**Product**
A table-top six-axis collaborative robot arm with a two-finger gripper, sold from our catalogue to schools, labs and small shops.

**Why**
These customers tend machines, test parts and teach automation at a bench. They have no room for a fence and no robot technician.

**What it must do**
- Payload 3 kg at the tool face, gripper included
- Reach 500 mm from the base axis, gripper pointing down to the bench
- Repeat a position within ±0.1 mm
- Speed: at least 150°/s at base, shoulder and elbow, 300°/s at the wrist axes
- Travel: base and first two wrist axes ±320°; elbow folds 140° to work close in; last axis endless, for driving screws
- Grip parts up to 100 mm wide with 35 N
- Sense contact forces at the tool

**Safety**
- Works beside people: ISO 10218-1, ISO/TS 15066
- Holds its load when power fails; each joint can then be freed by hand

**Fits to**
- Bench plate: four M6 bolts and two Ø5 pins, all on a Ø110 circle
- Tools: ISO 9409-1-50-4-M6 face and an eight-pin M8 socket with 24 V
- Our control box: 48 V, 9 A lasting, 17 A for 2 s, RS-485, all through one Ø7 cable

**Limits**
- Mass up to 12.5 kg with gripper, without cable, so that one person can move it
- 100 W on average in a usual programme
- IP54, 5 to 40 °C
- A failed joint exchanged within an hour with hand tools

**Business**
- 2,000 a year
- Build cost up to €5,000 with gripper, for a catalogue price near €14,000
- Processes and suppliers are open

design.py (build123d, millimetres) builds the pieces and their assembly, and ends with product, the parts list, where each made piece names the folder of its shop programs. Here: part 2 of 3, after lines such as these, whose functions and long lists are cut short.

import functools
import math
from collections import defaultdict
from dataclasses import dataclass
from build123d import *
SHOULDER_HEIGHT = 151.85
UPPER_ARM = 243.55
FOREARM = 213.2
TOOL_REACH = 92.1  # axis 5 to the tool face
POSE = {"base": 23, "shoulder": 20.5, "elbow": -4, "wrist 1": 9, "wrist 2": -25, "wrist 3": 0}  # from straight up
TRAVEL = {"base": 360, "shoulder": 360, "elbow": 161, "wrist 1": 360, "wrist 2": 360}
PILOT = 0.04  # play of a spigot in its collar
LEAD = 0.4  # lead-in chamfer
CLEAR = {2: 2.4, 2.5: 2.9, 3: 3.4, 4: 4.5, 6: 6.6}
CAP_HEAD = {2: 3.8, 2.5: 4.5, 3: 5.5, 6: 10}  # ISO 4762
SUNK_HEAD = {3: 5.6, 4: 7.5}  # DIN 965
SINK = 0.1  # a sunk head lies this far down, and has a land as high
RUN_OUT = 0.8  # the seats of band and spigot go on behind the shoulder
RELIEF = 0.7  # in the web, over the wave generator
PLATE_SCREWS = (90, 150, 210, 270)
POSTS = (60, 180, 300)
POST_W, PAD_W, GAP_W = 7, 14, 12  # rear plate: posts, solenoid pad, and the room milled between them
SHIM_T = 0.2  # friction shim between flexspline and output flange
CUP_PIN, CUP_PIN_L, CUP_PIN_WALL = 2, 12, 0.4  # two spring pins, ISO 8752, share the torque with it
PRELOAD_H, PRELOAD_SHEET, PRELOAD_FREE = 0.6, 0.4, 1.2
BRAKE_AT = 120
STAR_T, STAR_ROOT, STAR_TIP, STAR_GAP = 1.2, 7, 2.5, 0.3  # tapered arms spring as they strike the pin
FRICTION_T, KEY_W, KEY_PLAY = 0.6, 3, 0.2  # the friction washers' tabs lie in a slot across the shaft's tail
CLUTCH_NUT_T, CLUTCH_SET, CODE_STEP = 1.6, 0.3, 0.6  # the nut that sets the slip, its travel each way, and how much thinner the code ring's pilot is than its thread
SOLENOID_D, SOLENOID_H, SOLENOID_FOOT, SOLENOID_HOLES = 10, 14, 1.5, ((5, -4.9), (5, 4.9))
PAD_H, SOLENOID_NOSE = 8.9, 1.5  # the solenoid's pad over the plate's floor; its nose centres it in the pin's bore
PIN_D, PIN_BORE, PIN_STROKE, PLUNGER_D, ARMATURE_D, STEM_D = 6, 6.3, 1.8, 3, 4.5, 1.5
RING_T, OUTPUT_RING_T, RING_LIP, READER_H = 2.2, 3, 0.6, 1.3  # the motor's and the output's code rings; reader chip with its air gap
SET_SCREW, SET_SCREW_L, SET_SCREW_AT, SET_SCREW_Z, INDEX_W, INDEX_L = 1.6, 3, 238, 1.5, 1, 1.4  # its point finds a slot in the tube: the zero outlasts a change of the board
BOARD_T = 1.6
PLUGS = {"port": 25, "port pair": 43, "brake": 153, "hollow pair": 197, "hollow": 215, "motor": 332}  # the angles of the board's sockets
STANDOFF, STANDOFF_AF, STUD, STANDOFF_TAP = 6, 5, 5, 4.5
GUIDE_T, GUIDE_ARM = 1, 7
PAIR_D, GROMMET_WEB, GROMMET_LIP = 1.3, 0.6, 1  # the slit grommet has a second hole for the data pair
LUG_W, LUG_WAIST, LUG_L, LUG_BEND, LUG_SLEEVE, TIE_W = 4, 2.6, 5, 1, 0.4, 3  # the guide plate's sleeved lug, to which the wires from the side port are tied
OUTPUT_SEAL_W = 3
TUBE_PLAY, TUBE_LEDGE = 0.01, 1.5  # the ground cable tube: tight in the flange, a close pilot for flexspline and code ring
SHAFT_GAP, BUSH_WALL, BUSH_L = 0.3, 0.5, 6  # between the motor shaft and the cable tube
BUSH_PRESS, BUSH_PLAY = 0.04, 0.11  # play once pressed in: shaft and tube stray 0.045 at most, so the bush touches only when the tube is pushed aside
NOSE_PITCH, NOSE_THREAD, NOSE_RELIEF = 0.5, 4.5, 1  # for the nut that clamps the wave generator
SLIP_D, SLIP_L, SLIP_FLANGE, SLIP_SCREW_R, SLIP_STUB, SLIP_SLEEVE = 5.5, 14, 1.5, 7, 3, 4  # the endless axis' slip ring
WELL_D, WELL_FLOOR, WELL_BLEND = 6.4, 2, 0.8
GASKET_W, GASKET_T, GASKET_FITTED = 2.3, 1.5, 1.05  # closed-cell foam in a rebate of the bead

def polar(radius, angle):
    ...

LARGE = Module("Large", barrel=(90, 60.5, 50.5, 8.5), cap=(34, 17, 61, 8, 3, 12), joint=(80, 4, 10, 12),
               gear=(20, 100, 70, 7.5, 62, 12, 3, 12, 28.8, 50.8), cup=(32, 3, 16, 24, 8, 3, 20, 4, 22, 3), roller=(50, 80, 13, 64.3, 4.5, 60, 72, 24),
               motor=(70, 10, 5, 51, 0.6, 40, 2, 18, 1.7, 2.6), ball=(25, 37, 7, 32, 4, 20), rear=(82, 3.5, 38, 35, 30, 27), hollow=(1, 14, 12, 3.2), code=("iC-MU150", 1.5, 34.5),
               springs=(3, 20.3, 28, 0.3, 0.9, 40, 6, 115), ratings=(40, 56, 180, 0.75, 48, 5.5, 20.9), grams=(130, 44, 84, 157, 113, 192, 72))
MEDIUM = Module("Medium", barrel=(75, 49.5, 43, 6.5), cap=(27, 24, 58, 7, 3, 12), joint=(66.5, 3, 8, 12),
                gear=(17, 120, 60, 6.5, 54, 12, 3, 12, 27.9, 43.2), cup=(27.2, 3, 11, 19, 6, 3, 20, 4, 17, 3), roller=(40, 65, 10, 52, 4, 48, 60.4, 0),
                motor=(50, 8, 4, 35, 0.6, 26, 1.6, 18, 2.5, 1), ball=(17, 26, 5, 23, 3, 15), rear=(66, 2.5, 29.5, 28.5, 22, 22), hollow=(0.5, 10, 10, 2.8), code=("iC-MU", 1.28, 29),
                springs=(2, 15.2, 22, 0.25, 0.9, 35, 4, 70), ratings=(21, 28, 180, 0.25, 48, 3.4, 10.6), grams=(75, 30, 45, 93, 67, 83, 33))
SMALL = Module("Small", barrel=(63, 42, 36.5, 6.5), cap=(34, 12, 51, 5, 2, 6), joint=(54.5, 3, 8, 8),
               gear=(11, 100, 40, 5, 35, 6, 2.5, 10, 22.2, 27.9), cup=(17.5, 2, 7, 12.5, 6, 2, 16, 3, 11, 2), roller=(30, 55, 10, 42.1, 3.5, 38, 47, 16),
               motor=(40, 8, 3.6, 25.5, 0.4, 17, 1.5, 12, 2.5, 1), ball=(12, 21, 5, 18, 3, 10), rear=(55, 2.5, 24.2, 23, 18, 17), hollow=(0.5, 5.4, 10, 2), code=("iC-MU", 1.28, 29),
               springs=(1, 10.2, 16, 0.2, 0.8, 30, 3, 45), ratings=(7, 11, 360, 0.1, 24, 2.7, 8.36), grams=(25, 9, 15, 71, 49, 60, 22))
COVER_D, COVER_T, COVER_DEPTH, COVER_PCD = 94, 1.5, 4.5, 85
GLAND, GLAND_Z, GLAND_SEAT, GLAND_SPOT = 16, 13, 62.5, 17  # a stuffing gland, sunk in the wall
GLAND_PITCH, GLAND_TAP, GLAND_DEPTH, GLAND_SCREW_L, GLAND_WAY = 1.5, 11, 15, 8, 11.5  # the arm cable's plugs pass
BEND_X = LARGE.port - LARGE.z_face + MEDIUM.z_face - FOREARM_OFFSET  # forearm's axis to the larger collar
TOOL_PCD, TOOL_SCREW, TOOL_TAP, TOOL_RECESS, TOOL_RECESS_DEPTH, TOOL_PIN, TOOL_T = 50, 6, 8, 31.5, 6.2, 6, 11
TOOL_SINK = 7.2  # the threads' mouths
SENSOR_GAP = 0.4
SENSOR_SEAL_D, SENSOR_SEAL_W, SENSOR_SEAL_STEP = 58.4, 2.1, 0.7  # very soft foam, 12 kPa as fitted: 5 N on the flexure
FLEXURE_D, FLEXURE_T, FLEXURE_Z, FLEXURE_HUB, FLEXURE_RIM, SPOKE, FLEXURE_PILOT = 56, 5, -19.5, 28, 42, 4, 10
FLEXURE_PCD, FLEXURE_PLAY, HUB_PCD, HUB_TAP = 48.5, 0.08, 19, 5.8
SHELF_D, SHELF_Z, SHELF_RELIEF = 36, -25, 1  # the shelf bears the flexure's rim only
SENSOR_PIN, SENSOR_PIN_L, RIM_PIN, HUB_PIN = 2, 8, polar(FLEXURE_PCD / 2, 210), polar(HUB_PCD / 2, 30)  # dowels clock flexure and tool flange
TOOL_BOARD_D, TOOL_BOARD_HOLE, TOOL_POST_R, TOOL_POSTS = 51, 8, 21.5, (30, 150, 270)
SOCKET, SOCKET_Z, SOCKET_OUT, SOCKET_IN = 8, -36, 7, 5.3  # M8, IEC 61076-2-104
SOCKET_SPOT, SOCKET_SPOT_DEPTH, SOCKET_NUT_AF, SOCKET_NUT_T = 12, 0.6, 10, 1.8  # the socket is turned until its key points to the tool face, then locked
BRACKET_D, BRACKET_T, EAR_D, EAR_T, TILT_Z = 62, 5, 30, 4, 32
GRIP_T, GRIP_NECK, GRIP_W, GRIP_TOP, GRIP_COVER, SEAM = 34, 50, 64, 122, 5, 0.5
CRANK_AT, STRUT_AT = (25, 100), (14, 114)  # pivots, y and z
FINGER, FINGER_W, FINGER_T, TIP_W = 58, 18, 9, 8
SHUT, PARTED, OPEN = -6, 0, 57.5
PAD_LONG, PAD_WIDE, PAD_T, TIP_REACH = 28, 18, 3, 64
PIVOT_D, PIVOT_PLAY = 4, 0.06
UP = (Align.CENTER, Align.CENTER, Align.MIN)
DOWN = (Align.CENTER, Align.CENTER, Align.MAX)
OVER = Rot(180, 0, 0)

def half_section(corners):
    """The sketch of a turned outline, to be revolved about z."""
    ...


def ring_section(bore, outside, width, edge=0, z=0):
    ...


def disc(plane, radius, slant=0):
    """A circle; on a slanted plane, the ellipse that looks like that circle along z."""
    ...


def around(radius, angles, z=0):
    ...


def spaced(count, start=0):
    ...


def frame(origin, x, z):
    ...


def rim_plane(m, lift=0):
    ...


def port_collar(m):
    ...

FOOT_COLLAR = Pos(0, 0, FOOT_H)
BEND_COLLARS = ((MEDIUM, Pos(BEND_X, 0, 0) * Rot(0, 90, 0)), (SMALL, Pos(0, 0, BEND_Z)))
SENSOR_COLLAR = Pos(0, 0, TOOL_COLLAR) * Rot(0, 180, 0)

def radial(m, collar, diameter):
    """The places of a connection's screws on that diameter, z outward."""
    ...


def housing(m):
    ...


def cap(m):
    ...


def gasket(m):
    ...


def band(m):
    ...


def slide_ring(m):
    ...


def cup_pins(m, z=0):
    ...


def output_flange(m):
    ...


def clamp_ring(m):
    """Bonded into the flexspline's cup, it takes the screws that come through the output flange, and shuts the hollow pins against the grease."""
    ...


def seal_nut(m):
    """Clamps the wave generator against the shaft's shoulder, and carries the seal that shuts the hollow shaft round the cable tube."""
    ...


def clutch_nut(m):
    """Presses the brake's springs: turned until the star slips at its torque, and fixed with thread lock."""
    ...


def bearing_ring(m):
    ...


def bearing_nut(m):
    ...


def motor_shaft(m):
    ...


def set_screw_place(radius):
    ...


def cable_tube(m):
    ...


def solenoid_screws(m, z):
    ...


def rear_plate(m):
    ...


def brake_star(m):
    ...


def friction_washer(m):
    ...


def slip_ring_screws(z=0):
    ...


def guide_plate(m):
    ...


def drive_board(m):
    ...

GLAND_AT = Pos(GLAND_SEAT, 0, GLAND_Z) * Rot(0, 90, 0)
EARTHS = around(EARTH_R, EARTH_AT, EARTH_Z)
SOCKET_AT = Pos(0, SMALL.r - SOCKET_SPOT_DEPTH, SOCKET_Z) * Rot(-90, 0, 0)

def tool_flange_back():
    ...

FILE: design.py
def make_tool_flange():
    with BuildPart() as part:
        revolve(half_section([*tool_flange_back(), (SMALL.r, 0, 1), (TOOL_RECESS / 2, 0, LEAD), (TOOL_RECESS / 2, -TOOL_RECESS_DEPTH), (0, -TOOL_RECESS_DEPTH)]), Axis.Z)
        with PolarLocations(TOOL_PCD / 2, 4, 45):
            CounterSinkHole(TOOL_SCREW / 2, TOOL_SINK / 2, TOOL_TAP, 90)
        with Locations((0, TOOL_PCD / 2)):
            Hole(TOOL_PIN / 2, TOOL_PIN)
        with PolarLocations(HUB_PCD / 2, 6):
            with Locations((0, 0, FLEXURE_Z + FLEXURE_T)):
                Cylinder(3 / 2, HUB_TAP, align=UP, mode=Mode.SUBTRACT)
        with Locations((*HUB_PIN, FLEXURE_Z + FLEXURE_T)):
            Cylinder(SENSOR_PIN / 2 + 0.01, SENSOR_PIN_L - FLEXURE_T + 1, align=UP, mode=Mode.SUBTRACT)
    return part.part


def make_sensor_seal():
    with BuildPart() as part:
        revolve(ring_section(SENSOR_SEAL_D, SENSOR_SEAL_D + 2 * SENSOR_SEAL_W, GASKET_T), Axis.Z)
    return part.part


def make_tool_board():
    with BuildPart() as part:
        Cylinder(TOOL_BOARD_D / 2, BOARD_T, align=UP)
        Hole(TOOL_BOARD_HOLE / 2)
        with Locations(*around(TOOL_POST_R, TOOL_POSTS)):
            Hole(3.2 / 2)
    return part.part


# ---- The module pieces in their three sizes

def make_large_housing(): return housing(LARGE)
def make_medium_housing(): return housing(MEDIUM)
def make_small_housing(): return housing(SMALL)

def make_large_cap(): return cap(LARGE)
def make_medium_cap(): return cap(MEDIUM)
def make_small_cap(): return cap(SMALL)

def make_large_gasket(): return gasket(LARGE)
def make_medium_gasket(): return gasket(MEDIUM)
def make_small_gasket(): return gasket(SMALL)

def make_large_band(): return band(LARGE)
def make_medium_band(): return band(MEDIUM)
def make_small_band(): return band(SMALL)

def make_large_slide_ring(): return slide_ring(LARGE)
def make_medium_slide_ring(): return slide_ring(MEDIUM)
def make_small_slide_ring(): return slide_ring(SMALL)

def make_large_output_flange(): return output_flange(LARGE)
def make_medium_output_flange(): return output_flange(MEDIUM)
def make_small_output_flange(): return output_flange(SMALL)

def make_large_bearing_ring(): return bearing_ring(LARGE)
def make_medium_bearing_ring(): return bearing_ring(MEDIUM)
def make_small_bearing_ring(): return bearing_ring(SMALL)

def make_large_bearing_nut(): return bearing_nut(LARGE)
def make_medium_bearing_nut(): return bearing_nut(MEDIUM)
def make_small_bearing_nut(): return bearing_nut(SMALL)

def make_large_clamp_ring(): return clamp_ring(LARGE)
def make_medium_clamp_ring(): return clamp_ring(MEDIUM)
def make_small_clamp_ring(): return clamp_ring(SMALL)

def make_large_seal_nut(): return seal_nut(LARGE)
def make_medium_seal_nut(): return seal_nut(MEDIUM)
def make_small_seal_nut(): return seal_nut(SMALL)

def make_large_clutch_nut(): return clutch_nut(LARGE)
def make_medium_clutch_nut(): return clutch_nut(MEDIUM)
def make_small_clutch_nut(): return clutch_nut(SMALL)

def make_large_motor_shaft(): return motor_shaft(LARGE)
def make_medium_motor_shaft(): return motor_shaft(MEDIUM)
def make_small_motor_shaft(): return motor_shaft(SMALL)

def make_large_cable_tube(): return cable_tube(LARGE)
def make_medium_cable_tube(): return cable_tube(MEDIUM)
def make_small_cable_tube(): return cable_tube(SMALL)

def make_large_rear_plate(): return rear_plate(LARGE)
def make_medium_rear_plate(): return rear_plate(MEDIUM)
def make_small_rear_plate(): return rear_plate(SMALL)

def make_large_brake_star(): return brake_star(LARGE)
def make_medium_brake_star(): return brake_star(MEDIUM)
def make_small_brake_star(): return brake_star(SMALL)

def make_large_friction_washer(): return friction_washer(LARGE)
def make_medium_friction_washer(): return friction_washer(MEDIUM)
def make_small_friction_washer(): return friction_washer(SMALL)

def make_large_guide_plate(): return guide_plate(LARGE)
def make_medium_guide_plate(): return guide_plate(MEDIUM)
def make_small_guide_plate(): return guide_plate(SMALL)

def make_large_drive_board(): return drive_board(LARGE)
def make_medium_drive_board(): return drive_board(MEDIUM)
def make_small_drive_board(): return drive_board(SMALL)


# ---- Bought parts of a module


def circular_spline(m):
    with BuildPart() as part:
        revolve(ring_section(m.teeth_d + 0.1, m.gear_d, m.gear_w, 0.4), Axis.Z)  # the fine teeth are a smooth face
        with PolarLocations(m.gear_pcd / 2, m.gear_screws):
            Hole(CLEAR[m.gear_screw] / 2)
    return part.part


def flexspline(m):
    r, t, boss = m.teeth_d / 2 - 0.1, 0.012 * m.teeth_d, m.boss / 2
    with BuildPart() as part:
        revolve(half_section([(m.tube / 2, 0), (boss, 0), (boss, t), (r - t / 2, t, -3 * t), (r - t / 2, m.gear_l - m.gear_w - t), (r, m.gear_l - m.gear_w), (r, m.gear_l),
                              (r - 1.5 * t, m.gear_l), (r - 1.5 * t, 2 * t, -2 * t), (boss, 2 * t), (boss, m.boss_t), (m.tube / 2, m.boss_t)]), Axis.Z)
        with PolarLocations(m.cup_pcd / 2, m.cup_screws):
            Hole(CLEAR[m.cup_screw] / 2)
        with Locations(*cup_pins(m)):
            Hole(CUP_PIN / 2)
    return part.part


def friction_shim(m):
    with BuildPart() as part:
        revolve(ring_section(m.tube + 0.2, m.boss, SHIM_T), Axis.Z)
        with PolarLocations(m.cup_pcd / 2, m.cup_screws):
            Hole(CLEAR[m.cup_screw] / 2)
        with Locations(*cup_pins(m)):
            Hole(CLEAR[CUP_PIN] / 2)
    return part.part


def wave_generator(m):
    balls = 0.82 * m.teeth_d
    with BuildPart() as part:
        revolve(ring_section(m.nose, 0.945 * m.teeth_d, m.gear_w - 0.3, 0.25), Axis.Z)
        revolve(ring_section(balls - 2, balls + 2, 1), Axis.Z, mode=Mode.SUBTRACT)  # between the races of its thin bearing
    return part.part


def roller_outer(m):
    p, h, mid = m.roller_pcd / 2 + 0.25, 0.27 * m.roller_w, m.roller_w / 2
    with BuildPart() as part:
        revolve(half_section([(p, 0), (m.roller_d / 2, 0, 0.4), (m.roller_d / 2, m.roller_w, 0.4), (p, m.roller_w), (p, mid + h), (p + h, mid), (p, mid - h)]), Axis.Z)
    return part.part


def roller_inner(m):
    p, h, mid = m.roller_pcd / 2, 0.27 * m.roller_w, m.roller_w / 2
    with BuildPart() as part:  # the crossed rollers are one ridge
        revolve(half_section([(m.hub / 2, 0, 0.4), (p - 0.25, 0), (p - 0.25, mid - h), (p + 0.2, mid - h), (p + 0.2 + h, mid), (p + 0.2, mid + h), (p - 0.25, mid + h), (p - 0.25, m.roller_w), (m.hub / 2, m.roller_w, 0.4)]), Axis.Z)
    return part.part


def ball_inner(m):
    with BuildPart() as part:
        revolve(ring_section(m.journal, m.journal + 0.32 * (m.ball_d - m.journal), m.ball_w, 0.2), Axis.Z)
    return part.part


def ball_outer(m):  # balls and shields are one with it
    race = 0.32 * (m.ball_d - m.journal)
    with BuildPart() as part:
        revolve(ring_section(m.ball_d - race, m.ball_d, m.ball_w, 0.2), Axis.Z)
        revolve(ring_section(m.journal + race + 0.1, m.ball_d - race, m.ball_w - 0.6, z=0.3), Axis.Z)
    return part.part


def lip_seal(shaft, outside, width):
    r, out = shaft / 2, outside / 2
    case = max(out - 1, r + 1.5)
    with BuildPart() as part:
        revolve(half_section([(r + 0.6, width), (out, width, 0.3), (out, 0), (case, 0), (case, width - 1), (r + 1.2, width - 1), (r + 0.7, 0.4), (r, 0.4), (r, 1)]), Axis.Z)
    return part.part


def stator(m):
    with BuildPart() as part:
        revolve(ring_section(m.stator_bore, m.motor_d, m.stack), Axis.Z)
        with PolarLocations(m.stator_bore / 2, m.slots):
            Box(2.4, 1.2, m.stack, align=UP, mode=Mode.SUBTRACT)
        revolve(ring_section(m.stator_bore + 2.6, m.motor_d - 2 * m.bare, m.stack + 2 * m.winding, -1, -m.winding), Axis.Z)
    return part.part


def plain_ring(bore, outside, width):
    with BuildPart() as part:
        revolve(ring_section(bore, outside, width, 0.15), Axis.Z)
    return part.part


def steady_bush(m):
    """As sold: pressing closes its bore by the whole interference."""
    return plain_ring(m.tube + BUSH_PLAY + BUSH_PRESS, m.tube + 2 * BUSH_WALL + BUSH_PRESS, BUSH_L)


def wave_spring(bore, outside, sheet, height, waves):
    wave = (height - sheet) / 2
    rims = [Edge.make_spline([(*polar(d / 2, a), wave + polar(wave, waves * a)[0]) for a in spaced(8 * waves)], periodic=True) for d in (bore, outside)]
    with BuildPart() as part:
        extrude(Face.make_surface_from_curves(*rims), amount=sheet, dir=(0, 0, 1))
    return part.part


def preload_spring(m):
    return wave_spring(m.ball_d - 3, m.ball_d - 0.6, PRELOAD_SHEET, PRELOAD_H, m.waves)


def brake_spring(m):
    return wave_spring(m.spring_bore, m.spring_d, m.spring_t, m.spring_h, 3)


def motor_encoder_ring(m):
    with BuildPart() as part:
        revolve(ring_section(m.tube + 2 * SHAFT_GAP, m.encoder_d, RING_T, 0.15), Axis.Z)
        Cylinder((m.nose - CODE_STEP) / 2, RING_T - RING_LIP, align=UP, mode=Mode.SUBTRACT)  # its lip seats on the shaft's faced end, which sets the air gap and holds it square
    return part.part


def output_encoder_ring(m):
    """Slid down the tube onto a 0.3 feeler on its reader, then locked by its set screw."""
    with BuildPart() as part:
        revolve(ring_section(m.tube, m.encoder_d, OUTPUT_RING_T, 0.15), Axis.Z)
        with Locations(set_screw_place(0)):
            Cylinder(SET_SCREW / 2, m.encoder_d, align=UP, mode=Mode.SUBTRACT)
    return part.part


ARMATURE_Z = (3, 11)  # the ends of the armature's room in the solenoid


def make_solenoid():
    bore, room, tail, (low, high) = PLUNGER_D / 2 + 0.1, ARMATURE_D / 2 + 0.1, STEM_D / 2 + 0.1, ARMATURE_Z
    with BuildPart() as part:
        revolve(half_section([(0, -SOLENOID_NOSE), ((PIN_BORE - PILOT) / 2, -SOLENOID_NOSE, 0.3), ((PIN_BORE - PILOT) / 2, 0), (SOLENOID_D / 2, 0), (SOLENOID_D / 2, SOLENOID_H), (0, SOLENOID_H)]), Axis.Z)
        with BuildSketch():
            RectangleRounded(7.3, PAD_W, 2, align=(Align.MIN, Align.CENTER))
        extrude(amount=SOLENOID_FOOT)
        with Locations(*SOLENOID_HOLES):
            Hole(CLEAR[2] / 2)
        revolve(half_section([(0, -SOLENOID_NOSE), (bore, -SOLENOID_NOSE), (bore, low), (room, low), (room, high), (tail, high), (tail, SOLENOID_H), (0, SOLENOID_H)]), Axis.Z, mode=Mode.SUBTRACT)
    return part.part


def make_brake_pin():
    """Drawn pulled up. With the cap off, the knob on its tail lifts it by hand."""
    head, plunger, armature, stem = (d / 2 for d in (PIN_D, PLUNGER_D, ARMATURE_D, STEM_D))
    tip, neck, knob = SMALL.z_spring - FRICTION_T + STAR_GAP - SMALL.z_pad, -SOLENOID_NOSE - 0.2, SOLENOID_H + PIN_STROKE + 0.2
    low, high = ARMATURE_Z[0] + PIN_STROKE, ARMATURE_Z[1]
    with BuildPart() as part:
        revolve(half_section([(0, tip), (head, tip, 0.2), (head, neck), (plunger, neck), (plunger, low), (armature, low), (armature, high), (stem, high),
                              (stem, knob), (armature, knob), (armature, knob + 1, 0.3), (0, knob + 1)]), Axis.Z)
    return part.part


def standoff(length):
    with BuildPart() as part:
        with BuildSketch():
            RegularPolygon(STANDOFF_AF / 2, 6, major_radius=False, rotation=30)
        extrude(amount=length)
        Cylinder(3 / 2, STUD, align=DOWN)
        with Locations((0, 0, length)):
            Hole(3 / 2, STANDOFF_TAP)
    return part.part


def grommet_holes(m):
    """The places of the supply's and of the pair's hole, side by side about the axis."""
    return [Rot(0, 0, PLUGS["hollow"]) * Pos(0, y) for y in ((PAIR_D + GROMMET_WEB) / 2, -(m.grommet + GROMMET_WEB) / 2)]


def grommet(m):
    waist, lip, low, high = m.guide_hole / 2, m.guide_hole / 2 + 1.2, -GROMMET_LIP, GUIDE_T + GROMMET_LIP
    with BuildPart() as part:
        revolve(half_section([(0, low), (lip, low, 0.5), (lip, 0), (waist, 0), (waist, GUIDE_T), (lip, GUIDE_T), (lip, high, 0.5), (0, high)]), Axis.Z)
        for place, bore, side in zip(grommet_holes(m), (m.grommet, PAIR_D), (Align.MIN, Align.MAX)):
            with Locations(place):
                Hole(bore / 2)
                Box(0.1, lip, 2 * high, align=(Align.CENTER, side, Align.CENTER), mode=Mode.SUBTRACT)  # the wires go in through this slit
    return part.part


def make_lug_sleeve():
    with BuildPart() as part:
        with BuildSketch():
            RectangleRounded(GUIDE_T + 2 * LUG_SLEEVE, LUG_W + 2 * LUG_SLEEVE, LUG_SLEEVE)
            Rectangle(GUIDE_T - 0.05, LUG_W - 0.05, mode=Mode.SUBTRACT)
        extrude(amount=-LUG_L)
    return part.part


SLIP_END = SLIP_FLANGE - SLIP_L
SLIP_TIP = SLIP_END - 1 - SLIP_SLEEVE


def make_slip_ring_case():
    with BuildPart() as part:
        with BuildSketch():
            SlotCenterToCenter(2 * SLIP_SCREW_R, SLIP_D + 1.5, rotation=PLUGS["hollow"] + 90)
        extrude(amount=SLIP_FLANGE)
        revolve(half_section([(0, 0), (0, SLIP_END + 6), (SLIP_STUB / 2 + 0.05, SLIP_END + 6), (SLIP_STUB / 2 + 0.05, SLIP_END), (SLIP_D / 2, SLIP_END, 0.3), (SLIP_D / 2, 0)]), Axis.Z)
        with Locations(*slip_ring_screws()):
            Hole(CLEAR[2] / 2)
    return part.part


def make_slip_ring_rotor():
    with BuildPart() as part:
        revolve(half_section([(0, SLIP_TIP), (SLIP_STUB / 2, SLIP_TIP, 0.2), (SLIP_STUB / 2, SLIP_END + 5.9), (0, SLIP_END + 5.9)]), Axis.Z)
    return part.part


# ---- Screws and fittings


def cap_screw(d, length):
    with BuildPart() as part:
        revolve(half_section([(0, -length), (d / 2, -length, 0.12 * d), (d / 2, 0), (CAP_HEAD[d] / 2, 0), (CAP_HEAD[d] / 2, d, 0.1 * d), (0, d)]), Axis.Z)
        with BuildSketch(Plane.XY.offset(d)):
            RegularPolygon(0.41 * d, 6, major_radius=False)
        extrude(amount=-0.55 * d, mode=Mode.SUBTRACT)
    return part.part


def sunk_screw(d, length):
    head = SUNK_HEAD[d] / 2
    with BuildPart() as part:
        revolve(half_section([(0, -length), (d / 2, -length, 0.1 * d), (d / 2, d / 2 - head - SINK), (head, -SINK), (head, 0), (0, 0)]), Axis.Z)
        with BuildSketch():
            RegularPolygon(0.42 * d, 6)  # the six-lobed socket
        extrude(amount=-0.35 * d, mode=Mode.SUBTRACT)
    return part.part


SET_POINT = 0.6


def make_set_screw():
    with BuildPart() as part:
        revolve(half_section([(0, -SET_SCREW_L), (SET_SCREW / 2, -SET_SCREW_L, SET_POINT), (SET_SCREW / 2, 0), (0, 0)]), Axis.Z)
        with BuildSketch():
            RegularPolygon(0.35, 6, major_radius=False)
        extrude(amount=-1.2, mode=Mode.SUBTRACT)
    return part.part


def pan_section(length):
    return half_section([(0, -length), (1.5, -length, 0.35), (1.5, 0), (2.8, 0), (2.8, 2.4, -1.3), (0, 2.4)])


def pan_screw(length):
    with BuildPart() as part:
        revolve(pan_section(length), Axis.Z)
        with Locations(Pos(0, 0, 2.4), Pos(0, 0, 2.4) * Rot(0, 0, 90)):
            Box(2.8, 0.7, 1.4, align=DOWN, mode=Mode.SUBTRACT)
    return part.part


def make_cap_screw():
    """Torx T10."""
    with BuildPart() as part:
        revolve(pan_section(6), Axis.Z)
        with BuildSketch(Plane.XY.offset(2.4)):
            Circle(1.4)
            with PolarLocations(1.5, 6):
                Circle(0.5, mode=Mode.SUBTRACT)
        extrude(amount=-1.2, mode=Mode.SUBTRACT)
    return part.part


def dowel(d, length):
    with BuildPart() as part:
        revolve(half_section([(0, 0), (d / 2, 0, 0.1 * d), (d / 2, length, 0.1 * d), (0, length)]), Axis.Z)
    return part.part


def make_cup_pin():
    bore = CUP_PIN / 2 - CUP_PIN_WALL
    with BuildPart() as part:
        revolve(half_section([(bore, 0), (CUP_PIN / 2, 0, 0.2), (CUP_PIN / 2, CUP_PIN_L, 0.2), (bore, CUP_PIN_L)]), Axis.Z)
        Box(CUP_PIN, 0.25, CUP_PIN_L, align=(Align.MIN, Align.CENTER, Align.MIN), mode=Mode.SUBTRACT)
    return part.part


ARM_CABLE, TERMINAL_T = 7, 0.8


def make_gland_ring():
    with BuildPart() as part:
        revolve(ring_section(ARM_CABLE - 0.1, GLAND - GLAND_PITCH, GLAND_DEPTH - GLAND_SCREW_L + 1, 0.6), Axis.Z)
    return part.part


def make_gland_screw():
    with BuildPart() as part:
        revolve(ring_section(ARM_CABLE + 0.5, GLAND, GLAND_SCREW_L, LEAD, -GLAND_SCREW_L), Axis.Z)
        Box(1.6, GLAND, 1.5, align=DOWN, mode=Mode.SUBTRACT)
    return part.part


def make_strain_gauges():
    with BuildPart() as part:
        with BuildSketch():
            Circle(FLEXURE_HUB / 2)
            for angle in (0, 90):
                Rectangle(FLEXURE_RIM - 0.6, SPOKE - 0.4, rotation=angle)
            Circle(FLEXURE_HUB / 2 - 1.5, mode=Mode.SUBTRACT)
        extrude(amount=-0.3)
    return part.part


def make_tool_socket():
    with BuildPart() as part:
        revolve(half_section([(0, -SOCKET_IN), (SOCKET / 2, -SOCKET_IN, 0.3), (SOCKET / 2, SOCKET_OUT, 0.5), (2.75, SOCKET_OUT), (2.75, 2), (0, 2)]), Axis.Z)
    return part.part


def make_socket_nut():
    with BuildPart() as part:
        with BuildSketch():
            RegularPolygon(SOCKET_NUT_AF / 2, 6, major_radius=False)
        extrude(amount=SOCKET_NUT_T)
        Hole(SOCKET / 2)
    return part.part


PLUG_AXIS, PLUG_TAIL = 15, 16


def make_tool_plug():
    with BuildPart() as part:
        revolve(half_section([(0, SOCKET_OUT), (SOCKET / 2, SOCKET_OUT), (SOCKET / 2, 2), (5.2, 2), (5.2, 9), (4.5, 9), (4.5, PLUG_AXIS + 5, -1.2), (0, PLUG_AXIS + 5)]), Axis.Z)
        with Locations(Pos(0, 0, PLUG_AXIS) * Rot(90, 0, 0)):
            Cone(3.6, 2.8, PLUG_TAIL, align=UP)
    return part.part


# ---- The gripper, bought complete. Finger links are drawn upright from their lower pivot.

LINK_STEP = (STRUT_AT[0] - CRANK_AT[0], STRUT_AT[1] - CRANK_AT[1])
PAD_FACE = -CRANK_AT[0] - polar(FINGER, SHUT)[1]
CABLE_IN = (0, 32, 62)


def make_gripper_bracket():  # its tilt is screwed fast at upright
    with BuildPart() as part:
        with BuildSketch(Plane.XZ.offset(GRIP_NECK / 2), Plane.XZ.offset(-GRIP_NECK / 2 - EAR_T)):
            Polygon((-10, 0), (10, 0), (EAR_D / 2 - 1, TILT_Z), (1 - EAR_D / 2, TILT_Z), align=None)
            with Locations((0, TILT_Z)):
                Circle(EAR_D / 2)
        extrude(amount=EAR_T)
        revolve(half_section([(0, -3), ((TOOL_RECESS - PILOT) / 2, -3, LEAD), ((TOOL_RECESS - PILOT) / 2, 0), (BRACKET_D / 2, 0), (BRACKET_D / 2, BRACKET_T, 0.8), (0, BRACKET_T)]), Axis.Z)
        with PolarLocations(TOOL_PCD / 2, 4, 45):
            Hole(CLEAR[TOOL_SCREW] / 2, BRACKET_T)
        with Locations((0, TOOL_PCD / 2)):
            Hole(TOOL_PIN / 2 + 0.02, 4.3)
        with Locations(*TILT_SCREWS):
            CounterSinkHole(CLEAR[4] / 2, SUNK_HEAD[4] / 2 + SINK, EAR_T, 90)
    return part.part


TILT_SCREWS = [Pos(0, 0, TILT_Z) * Rot(way, 0, 0) * Pos(x, 0, GRIP_NECK / 2 + EAR_T) for way in (90, -90) for x in (-7, 7)]


def make_gripper_body():
    neck, wide = GRIP_NECK / 2, GRIP_W / 2
    with BuildPart() as part:
        with BuildSketch(Plane.YZ) as outline:
            side = [(neck, 13), (neck, 52), (wide, 78), (wide, 108), (wide - 12, GRIP_TOP)]
            Polygon(*side, *[(-y, z) for y, z in side[::-1]], align=None)
            fillet(outline.vertices(), 8)
        extrude(amount=GRIP_T / 2, both=True)
        fillet(part.faces().filter_by(Axis.X).edges(), 3)
        with BuildSketch(Plane.YZ.offset(GRIP_T / 2 - GRIP_COVER - SEAM), Plane.YZ.offset(GRIP_COVER - GRIP_T / 2)):  # seams of the two covers
            add(outline.sketch_local)
            offset(amount=-SEAM, mode=Mode.SUBTRACT)
        extrude(amount=SEAM, mode=Mode.SUBTRACT)
        with Locations((0, 0, 90)):  # the fingers' slot, and the room of their toothed sectors
            Box(FINGER_W + 0.2, GRIP_W + 2, GRIP_TOP, align=UP, mode=Mode.SUBTRACT)
            Box(4.6, 56, 17, align=DOWN, mode=Mode.SUBTRACT)
        with BuildSketch(Plane.YZ):
            with Locations(*[(way * y, z) for y, z in (CRANK_AT, STRUT_AT) for way in (1, -1)]):
                Circle(PIVOT_D / 2)
        extrude(amount=FINGER_W / 2 + 5, both=True, mode=Mode.SUBTRACT)
        with BuildSketch(Plane.YZ.offset(GRIP_T / 2 - 0.8), Plane.YZ.offset(-GRIP_T / 2)):  # sunk heads of the covers' screws
            with Locations((-24, 86), (24, 86), (-17, 24), (17, 24)):
                Circle(2.5)
        extrude(amount=0.8, mode=Mode.SUBTRACT)
        with Locations(*TILT_SCREWS):
            Hole(4 / 2, 12)
        with Locations(Pos(CABLE_IN) * Rot(20, 0, 0)):  # cable inlet
            Cylinder(3, 14, align=UP)
    return part.part


def make_gripper_hood():
    with BuildPart() as part:
        with BuildSketch(Plane.XZ) as outline:
            Polygon((0, 30), (0, 76), (-18, 82), (-20, 74), align=None)
            fillet(outline.vertices().sort_by(Axis.X)[:2], 2)
        extrude(amount=16, both=True)
    return part.part


def make_finger_crank():
    with BuildPart() as part:
        with BuildSketch(Plane.YZ):
            with Locations((0, FINGER / 2)):
                SlotCenterToCenter(FINGER, FINGER_T, rotation=90)
            with Locations((0, FINGER)):
                Circle(PIVOT_D / 2, mode=Mode.SUBTRACT)
        extrude(amount=FINGER_W / 2, both=True)
        with Locations((0, 0, FINGER)):
            Box(TIP_W + 0.2, FINGER_T + 2, 44, mode=Mode.SUBTRACT)
        extrude(disc(Plane.YZ, (PIVOT_D - PIVOT_PLAY) / 2), FINGER_W / 2 + 4, both=True)
        with BuildSketch(Plane.YZ):  # the sector that meshes with the other finger's; its teeth are a smooth face
            with BuildLine():
                rim = CenterArc((0, 0), CRANK_AT[0] - 0.3, 175 + SHUT, OPEN - SHUT + 10)
                Polyline(rim @ 1, (0, 0), rim @ 0)
            make_face()
        extrude(amount=2, both=True)
    return part.part


def make_finger_strut():
    with BuildPart() as part:
        with BuildSketch(Plane.YZ):
            with Locations((0, FINGER / 2)):
                SlotCenterToCenter(FINGER, FINGER_T, rotation=90)
            with Locations((0, FINGER)):
                Circle(PIVOT_D / 2, mode=Mode.SUBTRACT)
        extrude(amount=FINGER_W / 2, both=True)
        extrude(disc(Plane.YZ, (PIVOT_D - PIVOT_PLAY) / 2), FINGER_W / 2 + 4, both=True)
        with Locations((0, 0, FINGER)):
            Box(TIP_W + 0.2, FINGER_T + 2, 44, mode=Mode.SUBTRACT)
        Box(4.6, FINGER_T + 2, 50, mode=Mode.SUBTRACT)
    return part.part

def make_fingertip():
    back = PAD_FACE + PAD_T
    with BuildPart() as part:
        with BuildSketch(Plane.YZ):
            SlotCenterPoint((LINK_STEP[0] / 2, LINK_STEP[1] / 2), (0, 0), FINGER_T)
            Polygon((3, 2), (back + 8, TIP_REACH - PAD_LONG), (back + 1, TIP_REACH - PAD_LONG), (back + 1, LINK_STEP[1]), align=None)
        extrude(amount=TIP_W / 2, both=True)
        with BuildSketch(Plane.YZ):
            with Locations((0, 0), LINK_STEP):
                Circle((PIVOT_D - PIVOT_PLAY) / 2)
        extrude(amount=FINGER_W / 2, both=True)
        extrude(pad_outline(back, 2), -4)
    return part.part


def pad_outline(y, inset):
    with BuildSketch(Plane.XZ.offset(-y)) as outline:
        with Locations((0, TIP_REACH - PAD_LONG)):
            Rectangle(PAD_WIDE - 2 * inset, PAD_LONG - inset, align=(Align.CENTER, Align.MIN))
        fillet(outline.vertices().group_by(Axis.Y)[-1], 7 - inset)
    return outline.sketch


def make_finger_pad():
    with BuildPart() as part:
        extrude(pad_outline(PAD_FACE, 0), -PAD_T - 6)
        extrude(pad_outline(PAD_FACE + PAD_T, 2), -4, mode=Mode.SUBTRACT)
    return part.part


# ---- Where the links stand

FOOT = Rot(0, 0, -POSE["base"])
UPPER = Pos(LARGE.port - LARGE.z_face, 0, SHOULDER_HEIGHT) * Rot(POSE["shoulder"], 0, 0)
FORE = UPPER * Pos(MEDIUM.z_face - BEND_X, 0, UPPER_ARM) * Rot(POSE["elbow"], 0, 0)
WRIST_STEP = SMALL.port - SMALL.z_face
WRIST_1 = FORE * Pos(WRIST_STEP, 0, FOREARM) * Rot(POSE["wrist 1"], 0, 0)
WRIST_2 = WRIST_1 * Pos(0, WRIST_STEP, 0) * Rot(0, POSE["wrist 2"], 0)
TOOL = WRIST_2 * Pos(0, 0, TOOL_REACH) * Rot(0, 0, POSE["wrist 3"])
TOOL_BOARD = TOOL * Pos(0, 0, SHELF_Z - STANDOFF) * Rot(0, 180, 0)
HOUSINGS = {"base": Pos(0, 0, SHOULDER_HEIGHT),
            "shoulder": UPPER * frame((0, 0, 0), (0, 0, 1), (1, 0, 0)),
            "elbow": UPPER * frame((0, 0, UPPER_ARM), (0, 0, -1), (1, 0, 0)),
            "wrist 1": FORE * frame((0, 0, FOREARM), (0, 0, -1), (-1, 0, 0)),
            "wrist 2": WRIST_1 * frame((0, 0, 0), (-1, 0, 0), (0, -1, 0)),
            "wrist 3": WRIST_2 * frame((0, 0, 0), (0, -1, 0), (0, 0, -1))}

PLACES, BODIES = defaultdict(list), defaultdict(list)
JOINS, JOINTS, STOPS, LOOPS, COUPLES, DRIVES, ORDER, HARNESSES = ([] for _ in range(8))


def point(place, x=0, y=0, z=0):
    return [round(v, 4) for v in (place * Pos(x, y, z)).position]


def way(place, x=0, y=0, z=0):
    return [round(v, 7) for v in (place * Pos(x, y, z)).position - place.position]


def fit(steps, piece, body, places, towards=None, travel=60, **how):
    """Sets copies of a piece on a body and adds the step that brings them in; without a direction they come with the step before. Gives the first copy's name."""
    names = []
    for place in places if isinstance(places, list) else [places]:
        PLACES[piece].append(place)
        names.append(f"{piece}-{len(PLACES[piece])}")
    BODIES[body] += names
    if towards:
        steps.append({"put": names, "from": towards, "travel": travel})
    elif how or not steps:
        steps.append({"put": names, **how})
    else:
        steps[-1]["put"] += names
    return names[0]


def bring(steps, group, built, towards, travel):
    steps += [{"group": group, "steps": built}, {"put": [f"@{group}"], "from": towards, "travel": travel}]


def connect(m, collar, body):
    """The radial screws of a connection, and the slide ring and band that hide them. At 3.0 N m (M4) and 1.3 N m (M3) the heads bear with about 110 MPa."""
    for place in radial(m, collar, m.collar - 2 * SINK):
        fit(ORDER, f"Joint screw M{m.screw}", body, place, way(place, z=1), 15)
    for ring in ("slide ring", "band"):
        fit(ORDER, f"{m.name} {ring}", body, collar * Pos(0, 0, -RUN_OUT), in_place="opened")  # the split strip is wrapped on; the rubber band is stretched over the housing and holds it


def build_module(axis, m, collar, held, driven, housing_moves=False):
    """One joint, built on the bench. held carries its housing; driven carries its output flange, which nests in collar."""
    home, out = HOUSINGS[axis], collar * Pos(0, 0, -m.z_face)
    rear, front, rotor = way(home, z=1), way(home, z=-1), f"{axis} rotor"
    at, own = lambda z: home * Pos(0, 0, z), lambda piece: f"{m.name} {piece}"
    each = lambda place, spots: [place * spot for spot in spots]
    steps, spindle, flexible, output, wire_guide, slip_ring = [], [], [], [], [], []

    case = fit(steps, own("housing"), held, home)
    coils = fit(steps, own("motor stator"), held, at(m.z_stack), rear)
    shaft = fit(spindle, own("motor shaft"), rotor, home)
    JOINS.append([fit(spindle, own("steady bush"), rotor, at(m.z_brake - BUSH_L), rear), shaft, "press"])
    magnets = fit(spindle, own("motor rotor"), rotor, at(m.z_stack), front)
    for z, side in ((m.z_rear_ball, rear), (m.z_front_ball, front)):
        JOINS.append([fit(spindle, own("motor bearing inner ring"), rotor, at(z), side), shaft, "press"])
        fit(spindle, own("motor bearing outer ring"), held, at(z))
    bring(steps, f"{axis} spindle", spindle, rear, 80)
    fit(steps, own("preload spring"), held, at(m.z_rear_ball + m.ball_w), rear)
    fit(steps, own("rear plate"), held, home, rear)
    fit(steps, "Plate screw", held, each(home, around(m.screw_r, PLATE_SCREWS, m.z_floor)), rear)

    seal = fit(steps, own("shaft seal"), held, at(m.z_web + RELIEF), front)
    cam = fit(steps, own("wave generator"), rotor, at(m.z_gear), front)
    fit(steps, own("seal nut"), rotor, at(m.z_gear) * OVER, front)
    JOINS.append([fit(steps, own("inner seal"), rotor, at(m.z_gear - NOSE_THREAD - 0.5 - m.inner_seal_w), front), steps[-2]["put"][0], "press"])
    # The bare cup goes over the wave generator, which makes it oval; the circular spline then slides into mesh in full view, and the cup's run-out is checked
    cup = fit(flexible, own("flexspline"), driven, out * Pos(0, 0, m.z_cup))
    JOINS.append([fit(flexible, own("clamp ring"), driven, out * Pos(0, 0, m.z_cup + m.boss_t), rear), cup, "glue"])
    bring(steps, f"{axis} cup", flexible, front, 60)
    fit(steps, own("circular spline"), held, at(m.z_gear), front)
    fit(steps, f"Screw M{m.gear_screw}x{m.gear_screw_l}", held, [home * p * OVER for p in around(m.gear_pcd / 2, spaced(m.gear_screws), m.z_gear)], front)
    flange = fit(output, own("output flange"), driven, out)
    ring = fit(output, own("bearing ring"), held, at(-m.front), rear)
    lip = fit(output, own("output seal"), held, at(OUTPUT_SEAL_W - m.front) * OVER, rear)
    fit(output, own("main bearing inner ring"), driven, at(m.z_roller), rear)
    fit(output, own("main bearing outer ring"), held, at(m.z_roller))
    fit(output, own("bearing nut"), driven, out * Pos(0, 0, m.z_nut), rear)
    tube = fit(output, own("cable tube"), driven, home * Rot(0, 0, SET_SCREW_AT), rear)
    JOINS.append([fit(output, own("friction shim"), driven, out * Pos(0, 0, m.z_hub), rear, 90), flange, "glue"])  # tacked at its rim, hole over hole
    # The cup lies pushed into the web's relief, clear of the shim, while the flange turns with the bearing ring; then the flange is turned hole to hole, and the cup is drawn up and pinned
    bring(steps, f"{axis} output", output, front, 120)
    fit(steps, f"Screw M{m.cup_screw}x{m.cup_screw_l}", driven, [out * p * OVER for p in around(m.cup_pcd / 2, spaced(m.cup_screws), m.z_heads)], front)
    for place in each(out, cup_pins(m, m.z_cup + m.boss_t - CUP_PIN_L)):  # driven home against the clamp ring
        JOINS.append([fit(steps, "Cup pin", driven, place, front), flange, "press"])

    # The nut is set until the star slips at 0.60, 0.27 and 0.10 N m: 60, 32 and 10 N m at the joints, and 86, 46 and 14 with the gear's losses.
    # Should the friction of the dry bronze rise by half, that is 129, 69 and 21 N m, under the gears' momentary 147, 86 and 25.
    fit(steps, own("friction washer"), rotor, at(m.z_brake), rear)
    star = fit(steps, own("brake star"), f"{axis} brake star", at(m.z_brake + FRICTION_T) * Rot(0, 0, BRAKE_AT + 45), rear)
    washer = fit(steps, own("friction washer"), rotor, at(m.z_brake + FRICTION_T + STAR_T), rear)
    for k in range(m.nested):
        fit(steps, own("brake spring"), rotor, at(m.z_spring + k * m.spring_t), rear)
    fit(steps, own("clutch nut"), rotor, at(m.z_clutch), rear)
    motor_code = fit(steps, own("motor encoder ring"), rotor, at(m.z_code), rear)
    brake = home * around(m.pin_r, [BRAKE_AT], m.z_pad)[0]
    solenoid = fit(steps, "Brake solenoid", held, brake, rear)
    pin = fit(steps, "Brake pin", f"{axis} brake pin", brake)
    fit(steps, "Solenoid screw", held, each(home, solenoid_screws(m, m.z_pad + SOLENOID_FOOT)), rear)
    board = fit(steps, own("drive board"), held, at(m.z_board), rear)
    fit(steps, f"Standoff {STANDOFF}", held, each(home, around(m.post_r, POSTS, m.z_parts)), rear)
    output_code = at(m.z_parts + READER_H) * Rot(0, 0, SET_SCREW_AT)
    fit(steps, own("output encoder ring"), driven, output_code, rear)
    slot_edge, point_in = math.sqrt((m.tube - TUBE_PLAY) ** 2 - INDEX_W ** 2) / 2, SET_POINT - (SET_SCREW - INDEX_W) / 2
    fit(steps, "Set screw", driven, output_code * set_screw_place(slot_edge + SET_SCREW_L - point_in), way(output_code, x=1), (m.encoder_d - m.tube) / 2)
    guide = fit(wire_guide, own("guide plate"), held, at(m.z_guide))
    lug = fit(wire_guide, "Lug sleeve", held, at(m.z_guide - LUG_BEND) * Pos(m.lug_x + GUIDE_T / 2, 0), front, 10)
    bring(steps, f"{axis} wire guide", wire_guide, rear, 60)
    bench = fit(steps, f"Standoff {m.cap_post}", held, each(home, around(m.post_r, POSTS, m.z_guide + GUIDE_T)), rear)
    if axis in TRAVEL:
        if m is SMALL:
            bench = fit(steps, "Wire liner", driven, at(m.z_tube), rear, 80)
        eye = fit(steps, f"Grommet {m.grommet}", held, at(m.z_guide), rear, 20)
    else:  # the slip ring's case is screwed to the guide plate; a rubber sleeve in the cable tube drives its rotor, and pulls out with it
        seat = at(m.z_guide + GUIDE_T)
        eye, stub = fit(slip_ring, "Slip ring case", held, seat), fit(slip_ring, "Slip ring rotor", driven, seat)
        sleeve = fit(slip_ring, "Slip ring sleeve", driven, seat * Pos(0, 0, SLIP_TIP), front, 10)
        bring(steps, "slip ring", slip_ring, rear, 30)
        fit(steps, "Screw M2x3", held, each(seat, slip_ring_screws(SLIP_FLANGE)), rear, 15)
        JOINS.extend([[sleeve, stub, "press"], [sleeve, tube, "press"]])
    JOINS.extend([[coils, case, "glue"], [magnets, shaft, "glue"], [seal, case, "press"], [cam, shaft, "press"], [lip, ring, "press"], [tube, flange, "press"], [motor_code, shaft, "glue"], [lug, guide, "press"]])

    line = {"at": point(home), "axis": front if m is SMALL else rear}
    travel = {"range": [-TRAVEL[axis] - POSE[axis], TRAVEL[axis] - POSE[axis]]} if axis in TRAVEL else {}
    JOINTS.extend([{"name": axis, "type": "hinge", "on": driven if housing_moves else held, "moves": held if housing_moves else driven, **line, **travel},
                   {"name": rotor, "type": "hinge", "on": held, "moves": rotor, **line},
                   {"name": f"{axis} brake clutch", "type": "hinge", "on": rotor, "moves": f"{axis} brake star", **line, "holds_by": [washer, star]},
                   {"name": f"{axis} brake", "type": "slide", "on": held, "moves": f"{axis} brake pin", "at": point(brake), "axis": front, "range": [0, PIN_STROKE], "holds_by": [solenoid, pin]}])
    STOPS.extend({"joint": f"{axis} brake", "at": end, "between": [pin, solenoid]} for end in (0, PIN_STROKE))
    COUPLES.append({"follows": rotor, "drive": axis, "ratio": m.ratio if housing_moves else -m.ratio, "between": [cam, cup], "unit": True})
    # Rated: at most the gear's largest average torque, and the motor's lasting torque through the gear at 70%. Peak: the controller's limit.
    DRIVES.append({"joint": axis, "by": [coils, magnets], "rated": m.rated, "peak": m.peak, "speed": m.speed, "brake": True})
    return {"axis": axis, "m": m, "home": home, "body": held, "steps": steps, "board": board, "stator": coils, "solenoid": solenoid, "lug": lug, "eye": eye, "bench": bench}


def build_tool_end():
    ahead, behind, steps, flexure = way(TOOL, z=1), way(TOOL, z=-1), [], []
    over = lambda spots: [TOOL * spot * OVER for spot in spots]
    fit(steps, "Sensor body", "tool", TOOL)
    JOINS.append([fit(flexure, "Sensor flexure", "tool", TOOL * Pos(0, 0, FLEXURE_Z)), fit(flexure, "Strain gauges", "tool", TOOL * Pos(0, 0, FLEXURE_Z), behind, 10), "glue"])
    for spot, z, side in ((RIM_PIN, FLEXURE_Z + FLEXURE_T - SENSOR_PIN_L, behind), (HUB_PIN, FLEXURE_Z, ahead)):
        JOINS.append([fit(flexure, "Sensor dowel", "tool", TOOL * Pos(*spot, z), side, 15), "Sensor flexure-1", "press"])
    bring(steps, "wrist sensor", flexure, ahead, 20)
    fit(steps, "Screw M2.5x10", "tool", [TOOL * spot for spot in around(FLEXURE_PCD / 2, spaced(6), FLEXURE_Z + FLEXURE_T)], ahead, 20)
    fit(steps, "Sensor seal", "tool", TOOL * Pos(0, 0, -TOOL_T - (SENSOR_GAP + SENSOR_SEAL_STEP + GASKET_T) / 2), ahead, 10)
    fit(steps, "Tool flange", "tool", TOOL, ahead, 20)
    fit(steps, "Screw M3x10", "tool", over(around(HUB_PCD / 2, spaced(6), FLEXURE_Z)), behind)
    fit(steps, f"Standoff {STANDOFF}", "tool", over(around(TOOL_POST_R, TOOL_POSTS, SHELF_Z)), behind)
    fit(steps, "Tool board", "tool", TOOL_BOARD, behind)
    fit(steps, "Short pan screw", "tool", [TOOL_BOARD * spot for spot in around(TOOL_POST_R, TOOL_POSTS, BOARD_T)], behind)
    fit(steps, "Tool socket", "tool", TOOL * SOCKET_AT, way(TOOL, y=1), 15)
    fit(steps, "Socket lock nut", "tool", TOOL * SOCKET_AT)
    return steps


def build_gripper():
    ahead, hand = way(TOOL, z=1), []
    JOINS.append([fit(ORDER, "Tool dowel", "tool", TOOL * Pos(0, TOOL_PCD / 2, -TOOL_PIN + 0.1), ahead, 15), "Tool flange-1", "press"])  # m6 in H7, tapped in
    fit(ORDER, "Gripper bracket", "tool", TOOL, ahead, 20)
    fit(ORDER, "Bracket screw", "tool", [TOOL * spot for spot in around(TOOL_PCD / 2, spaced(4, 45), BRACKET_T)], ahead)
    body = fit(ORDER, "Gripper body", "tool", TOOL, ahead)
    fit(ORDER, "Gripper hood", "tool", TOOL * Pos(-GRIP_T / 2, 0, 0))
    for name, side in (("grip", TOOL), ("second finger", TOOL * Rot(0, 0, 180))):
        rise, spread = polar(FINGER, PARTED)
        crank, strut, lean, axis = side * Pos(0, *CRANK_AT), side * Pos(0, *STRUT_AT), Rot(-PARTED, 0, 0), way(side, x=-1)
        tip, swing = crank * Pos(0, spread, rise), [SHUT - PARTED, OPEN - PARTED]
        hand.append(fit(ORDER, "Finger crank", f"{name} crank", crank * lean))
        fit(ORDER, "Finger strut", f"{name} strut", strut * lean)
        fit(ORDER, "Fingertip", f"{name} tip", tip)
        fit(ORDER, "Finger pad", f"{name} tip", tip)
        JOINTS.extend([{"name": name, "type": "hinge", "on": "tool", "moves": f"{name} crank", "at": point(crank), "axis": axis, "range": swing},
                       {"name": f"{name} strut", "type": "hinge", "on": "tool", "moves": f"{name} strut", "at": point(strut), "axis": axis},
                       {"name": f"{name} tip", "type": "hinge", "on": f"{name} crank", "moves": f"{name} tip", "at": point(tip), "axis": axis}])
        LOOPS.append({"between": [f"{name} tip", f"{name} strut"], "at": point(tip, 0, *LINK_STEP), "axis": axis})
    COUPLES.append({"follows": "second finger", "drive": "grip", "ratio": 1, "between": hand[::-1], "unit": True})  # two toothed sectors inside the bought gripper
    DRIVES.append({"joint": "grip", "by": [body, hand[0]], "rated": 4.6, "peak": 4.6, "speed": 65})  # 40 N a finger; motor and lead screw are one with the body
    for spot in TILT_SCREWS:
        fit(ORDER, "Joint screw M4", "tool", TOOL * spot, way(TOOL * spot, z=1), 15)
    fit(ORDER, "Tool plug", "tool", TOOL * SOCKET_AT, way(TOOL, y=1), 15)


def close_module(joint):
    m, home, rear = joint["m"], joint["home"], way(joint["home"], z=1)
    squeeze = (GASKET_T - polar(GASKET_FITTED, m.slant)[0]) / 2
    fit(ORDER, f"{m.name} gasket", joint["body"], home * rim_plane(m).offset(-squeeze).location, rear)
    fit(ORDER, f"{m.name} cap", joint["body"], home, rear)
    fit(ORDER, "Cap screw", joint["body"], [home * spot for spot in around(m.post_r, POSTS, m.z_well + WELL_FLOOR)], rear, 15)


def build_arm():
    """From the foot upward. Screws, rings and nuts go in with thread lock, which also seals the threads that pass the gear's web."""
    port = lambda axis, m: HOUSINGS[axis] * port_collar(m)
    fit(ORDER, "Foot", "foot", FOOT)
    # The earth screws go in loosely here, and are tightened once the cable is laid
    fit(ORDER, "Short pan screw", "foot", [FOOT * spot * Pos(0, 0, -TERMINAL_T) * OVER for spot in EARTHS], way(FOOT, z=-1), 15)
    joints = [build_module("base", LARGE, FOOT * FOOT_COLLAR, "shoulder link", "foot", housing_moves=True),
              build_module("shoulder", LARGE, port("base", LARGE), "upper arm", "shoulder link", housing_moves=True),
              build_module("elbow", MEDIUM, FORE * BEND_COLLARS[0][1], "upper arm", "forearm"),
              build_module("wrist 1", SMALL, port("wrist 2", SMALL), "forearm", "first wrist link"),
              build_module("wrist 2", SMALL, port("wrist 3", SMALL), "first wrist link", "second wrist link"),
              build_module("wrist 3", SMALL, TOOL * SENSOR_COLLAR, "second wrist link", "tool")]
    base, shoulder, elbow, *wrists = joints

    bring(ORDER, "base module", base["steps"], way(FOOT, z=1), 30)
    connect(LARGE, FOOT * FOOT_COLLAR, "foot")
    # The gland's ring and screw come threaded on the finished arm cable
    fit(ORDER, "Gland ring", "foot", FOOT * GLAND_AT * Pos(0, 0, -GLAND_DEPTH), way(FOOT, x=1), 20)
    fit(ORDER, "Gland screw", "foot", FOOT * GLAND_AT, way(FOOT, x=1), 20)
    bring(ORDER, "shoulder module", shoulder["steps"], way(UPPER, x=1), 30)
    connect(LARGE, port("base", LARGE), "shoulder link")
    fit(ORDER, "Upper arm tube", "upper arm", UPPER, way(UPPER, z=1), 30)
    connect(LARGE, port("shoulder", LARGE), "upper arm")
    bring(ORDER, "elbow module", elbow["steps"], way(UPPER, z=1), 30)
    connect(MEDIUM, port("elbow", MEDIUM), "upper arm")
    fit(ORDER, "Elbow bend", "forearm", FORE, way(FORE, x=-1), 30)
    connect(MEDIUM, FORE * BEND_COLLARS[0][1], "forearm")
    fit(ORDER, "Forearm tube", "forearm", FORE, way(FORE, z=1), 30)
    connect(SMALL, FORE * BEND_COLLARS[1][1], "forearm")
    for wrist in wrists:
        bring(ORDER, f"{wrist['axis']} module", wrist["steps"], way(wrist["home"], x=-1), 30)
        connect(SMALL, port(wrist["axis"], SMALL), wrist["body"])
    bring(ORDER, "tool end", build_tool_end(), way(TOOL, z=1), 30)
    connect(SMALL, TOOL * SENSOR_COLLAR, "tool")
    build_gripper()
    wire_arm(joints)
    for joint in joints:
        close_module(joint)
    fit(ORDER, "Foot cover", "foot", FOOT * Pos(0, 0, COVER_DEPTH - COVER_T), way(FOOT, z=-1), 15)
    fit(ORDER, "Pan screw", "foot", [FOOT * spot * OVER for spot in around(COVER_PCD / 2, spaced(4, 45), COVER_DEPTH - COVER_T)], way(FOOT, z=-1), 15)


# Rails: 48 V from the control box through the arm cable, and on from board to board: 9 A without end, 17 A for 2 s. 5 V and 3.3 V, 0.15 A, made on each board.
#   24 V for the gripper, made on the tool board: 0.6 A without end, 2 A for 1 s.
# At lasting torque and full speed the joints draw 4.5, 4.5, 2.4 and three times 1.6 A, and the tool 0.4. From the upper arm on, each stretch of the bus bears all that hangs
#   behind it; arm cable and shoulder bus bear the supply's 9 A, to which the controller limits the mean of a move.
# The wrists' motors are wound for 24 V: at 6,000 rpm their bridges run at a little over half duty.
# In each joint: the motor hangs on the board's three-phase bridge (J3), the brake on two low-side switches in series (J4), and both encoders' readers are on the board.
# Stop: each board has two processors, and either one alone shuts the bridge off and drops the brake pin: on a stop message, a silent bus, too high a speed, or outside 40 to 56 V.
#   The box's stop circuit slows the arm, then cuts the supply; its braking resistor stays on the arm's side of the contactors, and holds the bus under 55 V. Behind a shut bridge a motor gives 43 V at most.
# Whole turns are counted by both processors and kept in their flash and in the box; if these differ at power-up, the arm waits until the user has confirmed its pose.
# The brake's coil pulls in with 10 W for 0.1 s and is then pulsed down to a quarter of the voltage. Warm and at 40 V it pulls 0.4 N, against 0.15 N of spring and weight.
# The slip ring hangs on a pin of its own, fused at 1.5 A. A wrist board's outlet (J2) has eight ways and its inlet (J1) six, so their plugs cannot be swapped;
#   pins 1 to 6 are alike on every supply socket of the drive boards. The foot is earthed, and takes the arm cable's screen.
# The supply (J1 toward the side port, J2 toward the hollow axis) and the twisted RS-485 pair (J5, J6) have plugs of their own. The tool board reads the gauges (J3) and serves the M8 socket (J2).
# The wires through a joint belong to its module and are tested with it on the bench. Their far plugs pass the next housing's port and wire way, so a joint is unplugged under two caps.
#   The plugs pass the large and medium cable tubes too; in wrists 1 and 2 the near supply housing goes on at the bench, after threading.
# They are gripped by the grommet and tied to the next guide plate's lug. They twist along 165 mm of the base's axis, 118 of the shoulder's and 96 of a wrist's:
#   2,200, 3,050 and 3,750 degrees a metre at the ends of the travel, where their wires bear 3,270, 3,440 and 3,950.

SUPPLY_AMPS, TOOL_AMPS, SIGNAL_AMPS, BRAKE_AMPS = 9, 0.4, 0.04, 0.06
SUPPLY, PAIR = (("+48V", "red"), ("GND", "black")), (("BUS_A", "white"), ("BUS_B", "grey"))
FEEDS = {"base": (4, "0.25 mm2"), "shoulder": (4, "AWG24"), "elbow": (4, "AWG24"), "wrist 1": (3, "AWG24"), "wrist 2": (2, "AWG26"), "wrist 3": (2, "AWG26")}  # into each joint: wires a pole, size
STRANDS, PORT_SOCKETS, HOLLOW_SOCKETS = ("bus", "data pair"), ("J1", "J5"), ("J2", "J6")  # of the supply and of the pair, as are the pairs of lengths
THROUGHOUT, BETWEEN_HOLDS = (0, 1, 2), (1,)
TOOL_PINS = (7, 8)  # where the slip ring's wires sit in a wrist board's outlet
TOOL_LINES = (("TOOL_A", "white"), ("TOOL_B", "brown"), ("DI1", "green"), ("DI0", "yellow"), ("+24V", "grey"), ("DO1", "pink"), ("DO0", "blue"), ("GND", "red"))
GAUGE_LINES = (("+3V3", "red"), *((f"G{k}", "white") for k in range(6)), ("GND", "black"))
MOTOR_LEADS = {LARGE: 65, MEDIUM: 59, SMALL: 48}
BRAKE_LEADS = {LARGE: 20, MEDIUM: 17, SMALL: 14}
ARCH = {LARGE: (39, 41), MEDIUM: (33, 36), SMALL: (28, 33)}  # from the board to the hollow axis
TAIL = {LARGE: (31, 37), MEDIUM: (28, 31), SMALL: (23, 26)}  # from the lug to the board


def bus_amps(axis):
    """The lasting current into that joint's board."""
    behind = (LARGE, LARGE, MEDIUM, SMALL, SMALL, SMALL)[list(POSE).index(axis):]
    return min(round(sum(m.draw for m in behind) + TOOL_AMPS, 1), SUPPLY_AMPS)


def wires(lines, amps, size, kind="PTFE", pins=None):
    """Single wires of this size, pin to pin unless the first end's pins are given."""
    loaded = lambda net: net[0] in "+UVW" or net == "GND"
    return [[net, f"a.{pins[k] if pins else k + 1}", f"b.{k + 1}", f"{size} {kind} {colour}",
             amps / lines.count((net, colour)) if loaded(net) else SIGNAL_AMPS] for k, (net, colour) in enumerate(lines)]


def bus_wires(joint, pair):
    """The fine-stranded wires that feed that joint, or its data pair."""
    count, size = FEEDS[joint["axis"]]
    return wires(PAIR, SIGNAL_AMPS, "AWG28", "PTFE flex") if pair else wires(SUPPLY * count, bus_amps(joint["axis"]), size, "PTFE flex")


def runs(stops, stretches, twisted):
    """Each stretch lists its free length and its points up to the next stop; twisted holds the numbers of those whose wires are laid up together."""
    return [{"via": [stops[k], *stretch, stops[k + 1]], **({"cover": "twisted"} if k in twisted else {})} for k, stretch in enumerate(stretches)]


def harness(name, after, start, finish, cores, *stretches, twisted=(), **holds):
    HARNESSES.append({"name": name, "after": after, "ends": {"a": start, "b": finish}, "holds": holds, "runs": runs(["a", *holds, "b"], stretches, twisted), "wires": cores})
    return HARNESSES[-1]


def socket(board, ref, **more):
    return {"board": board, "ref": ref, "keyed": "by labels; like bus sockets share one pin order", **more}


def leads(copy, place, at, out, row, pitch=1.2):
    return {"on": copy, "by": "lead", "at": point(place, *at), "out": way(place, *out), "row": way(place, *row), "pitch": pitch}


def through_hollow(joint, pair):
    """From the board over the guide plate to the grommet, which is a little tight on its wires; the grommet; and on along the axis."""
    m, home = joint["m"], joint["home"]
    hole, plug = home * grommet_holes(m)[pair], Vector(polar(m.pair_r, PLUGS["hollow pair"]) if pair else polar(m.plug_r, PLUGS["hollow"]))
    arch = [ARCH[m][pair], *(point(home, part * plug.X, part * plug.Y, m.z_guide + (6 if pair else 8.3)) for part in (0.75, 0.3))]
    eye = {"by": joint["eye"], "at": point(hole, z=m.z_guide + GUIDE_T / 2), "along": way(home, z=-1), "after": joint["eye"]}
    return arch, eye, [point(hole, z=z) for z in (0, m.z_heads - 3, m.z_face - 7.5)]


def through_port(joint, pair, sense=1):
    """From the side port up through the wire way, the tie on the guide plate's lug, and on to the board."""
    m, home = joint["m"], joint["home"]
    lane, side = m.lug_x + GUIDE_T + LUG_SLEEVE + (0.9 if pair else 1.55 if m is SMALL else 1.8), 1.9 if pair else -0.7
    rise = [point(home, lane + 1.5, side + 1, m.z_seat - 8), point(home, lane + 1, side + 0.5, m.z_board - 4)]
    if pair:
        over = [point(home, *polar(radius, angle), m.z_parts + 10) for radius, angle in ((lane + 2, 20), ((lane + m.pair_r) / 2 + 2, 35))]
    else:
        plug = Vector(polar(m.plug_r, PLUGS["port"]))
        over = [point(home, lane + part * (plug.X - lane), part * plug.Y, m.z_parts + 13.3) for part in (0.2, 0.8)]
    return rise[::sense], {"tie": joint["lug"], "at": point(home, lane, side, m.z_guide - LUG_BEND - 0.5 - TIE_W / 2), "along": way(home, z=sense)}, [TAIL[m][pair], *over[::sense]]


def wire_module(joint):
    m, home, name = joint["m"], joint["home"], joint["axis"].capitalize()
    lane, top, brake = m.way_x + 3, m.z_parts + {LARGE: 21, MEDIUM: 19.5, SMALL: 13.5}[m], home * around(m.pin_r, [BRAKE_AT], m.z_pad)[0]
    harness(f"{name} motor", joint["bench"], leads(joint["stator"], home, (m.motor_d / 2 - m.bare, -1, m.z_stack + m.stack + m.winding / 2), (1, 0, 0), (0, 1, 0)),
            socket(joint["board"], "J3", fitted_in_place=True), wires((("U", "yellow"), ("V", "green"), ("W", "blue")), m.amps, "AWG24" if m is SMALL else "AWG22"),
            [MOTOR_LEADS[m], point(home, lane, -3.5, m.z_floor), point(home, lane, -4.2, m.z_board), point(home, lane + 0.5, -4.2, top - 5), point(home, m.plug_r + 2, -5.5, top)])
    harness(f"{name} brake", joint["bench"], leads(joint["solenoid"], brake, (0, SOLENOID_D / 2, SOLENOID_H - 2), (0, 1, 0), (1, 0, 0)), socket(joint["board"], "J4"),
            wires((("+48V", "red"), ("BRAKE", "black")), BRAKE_AMPS, "AWG30"), [BRAKE_LEADS[m]])
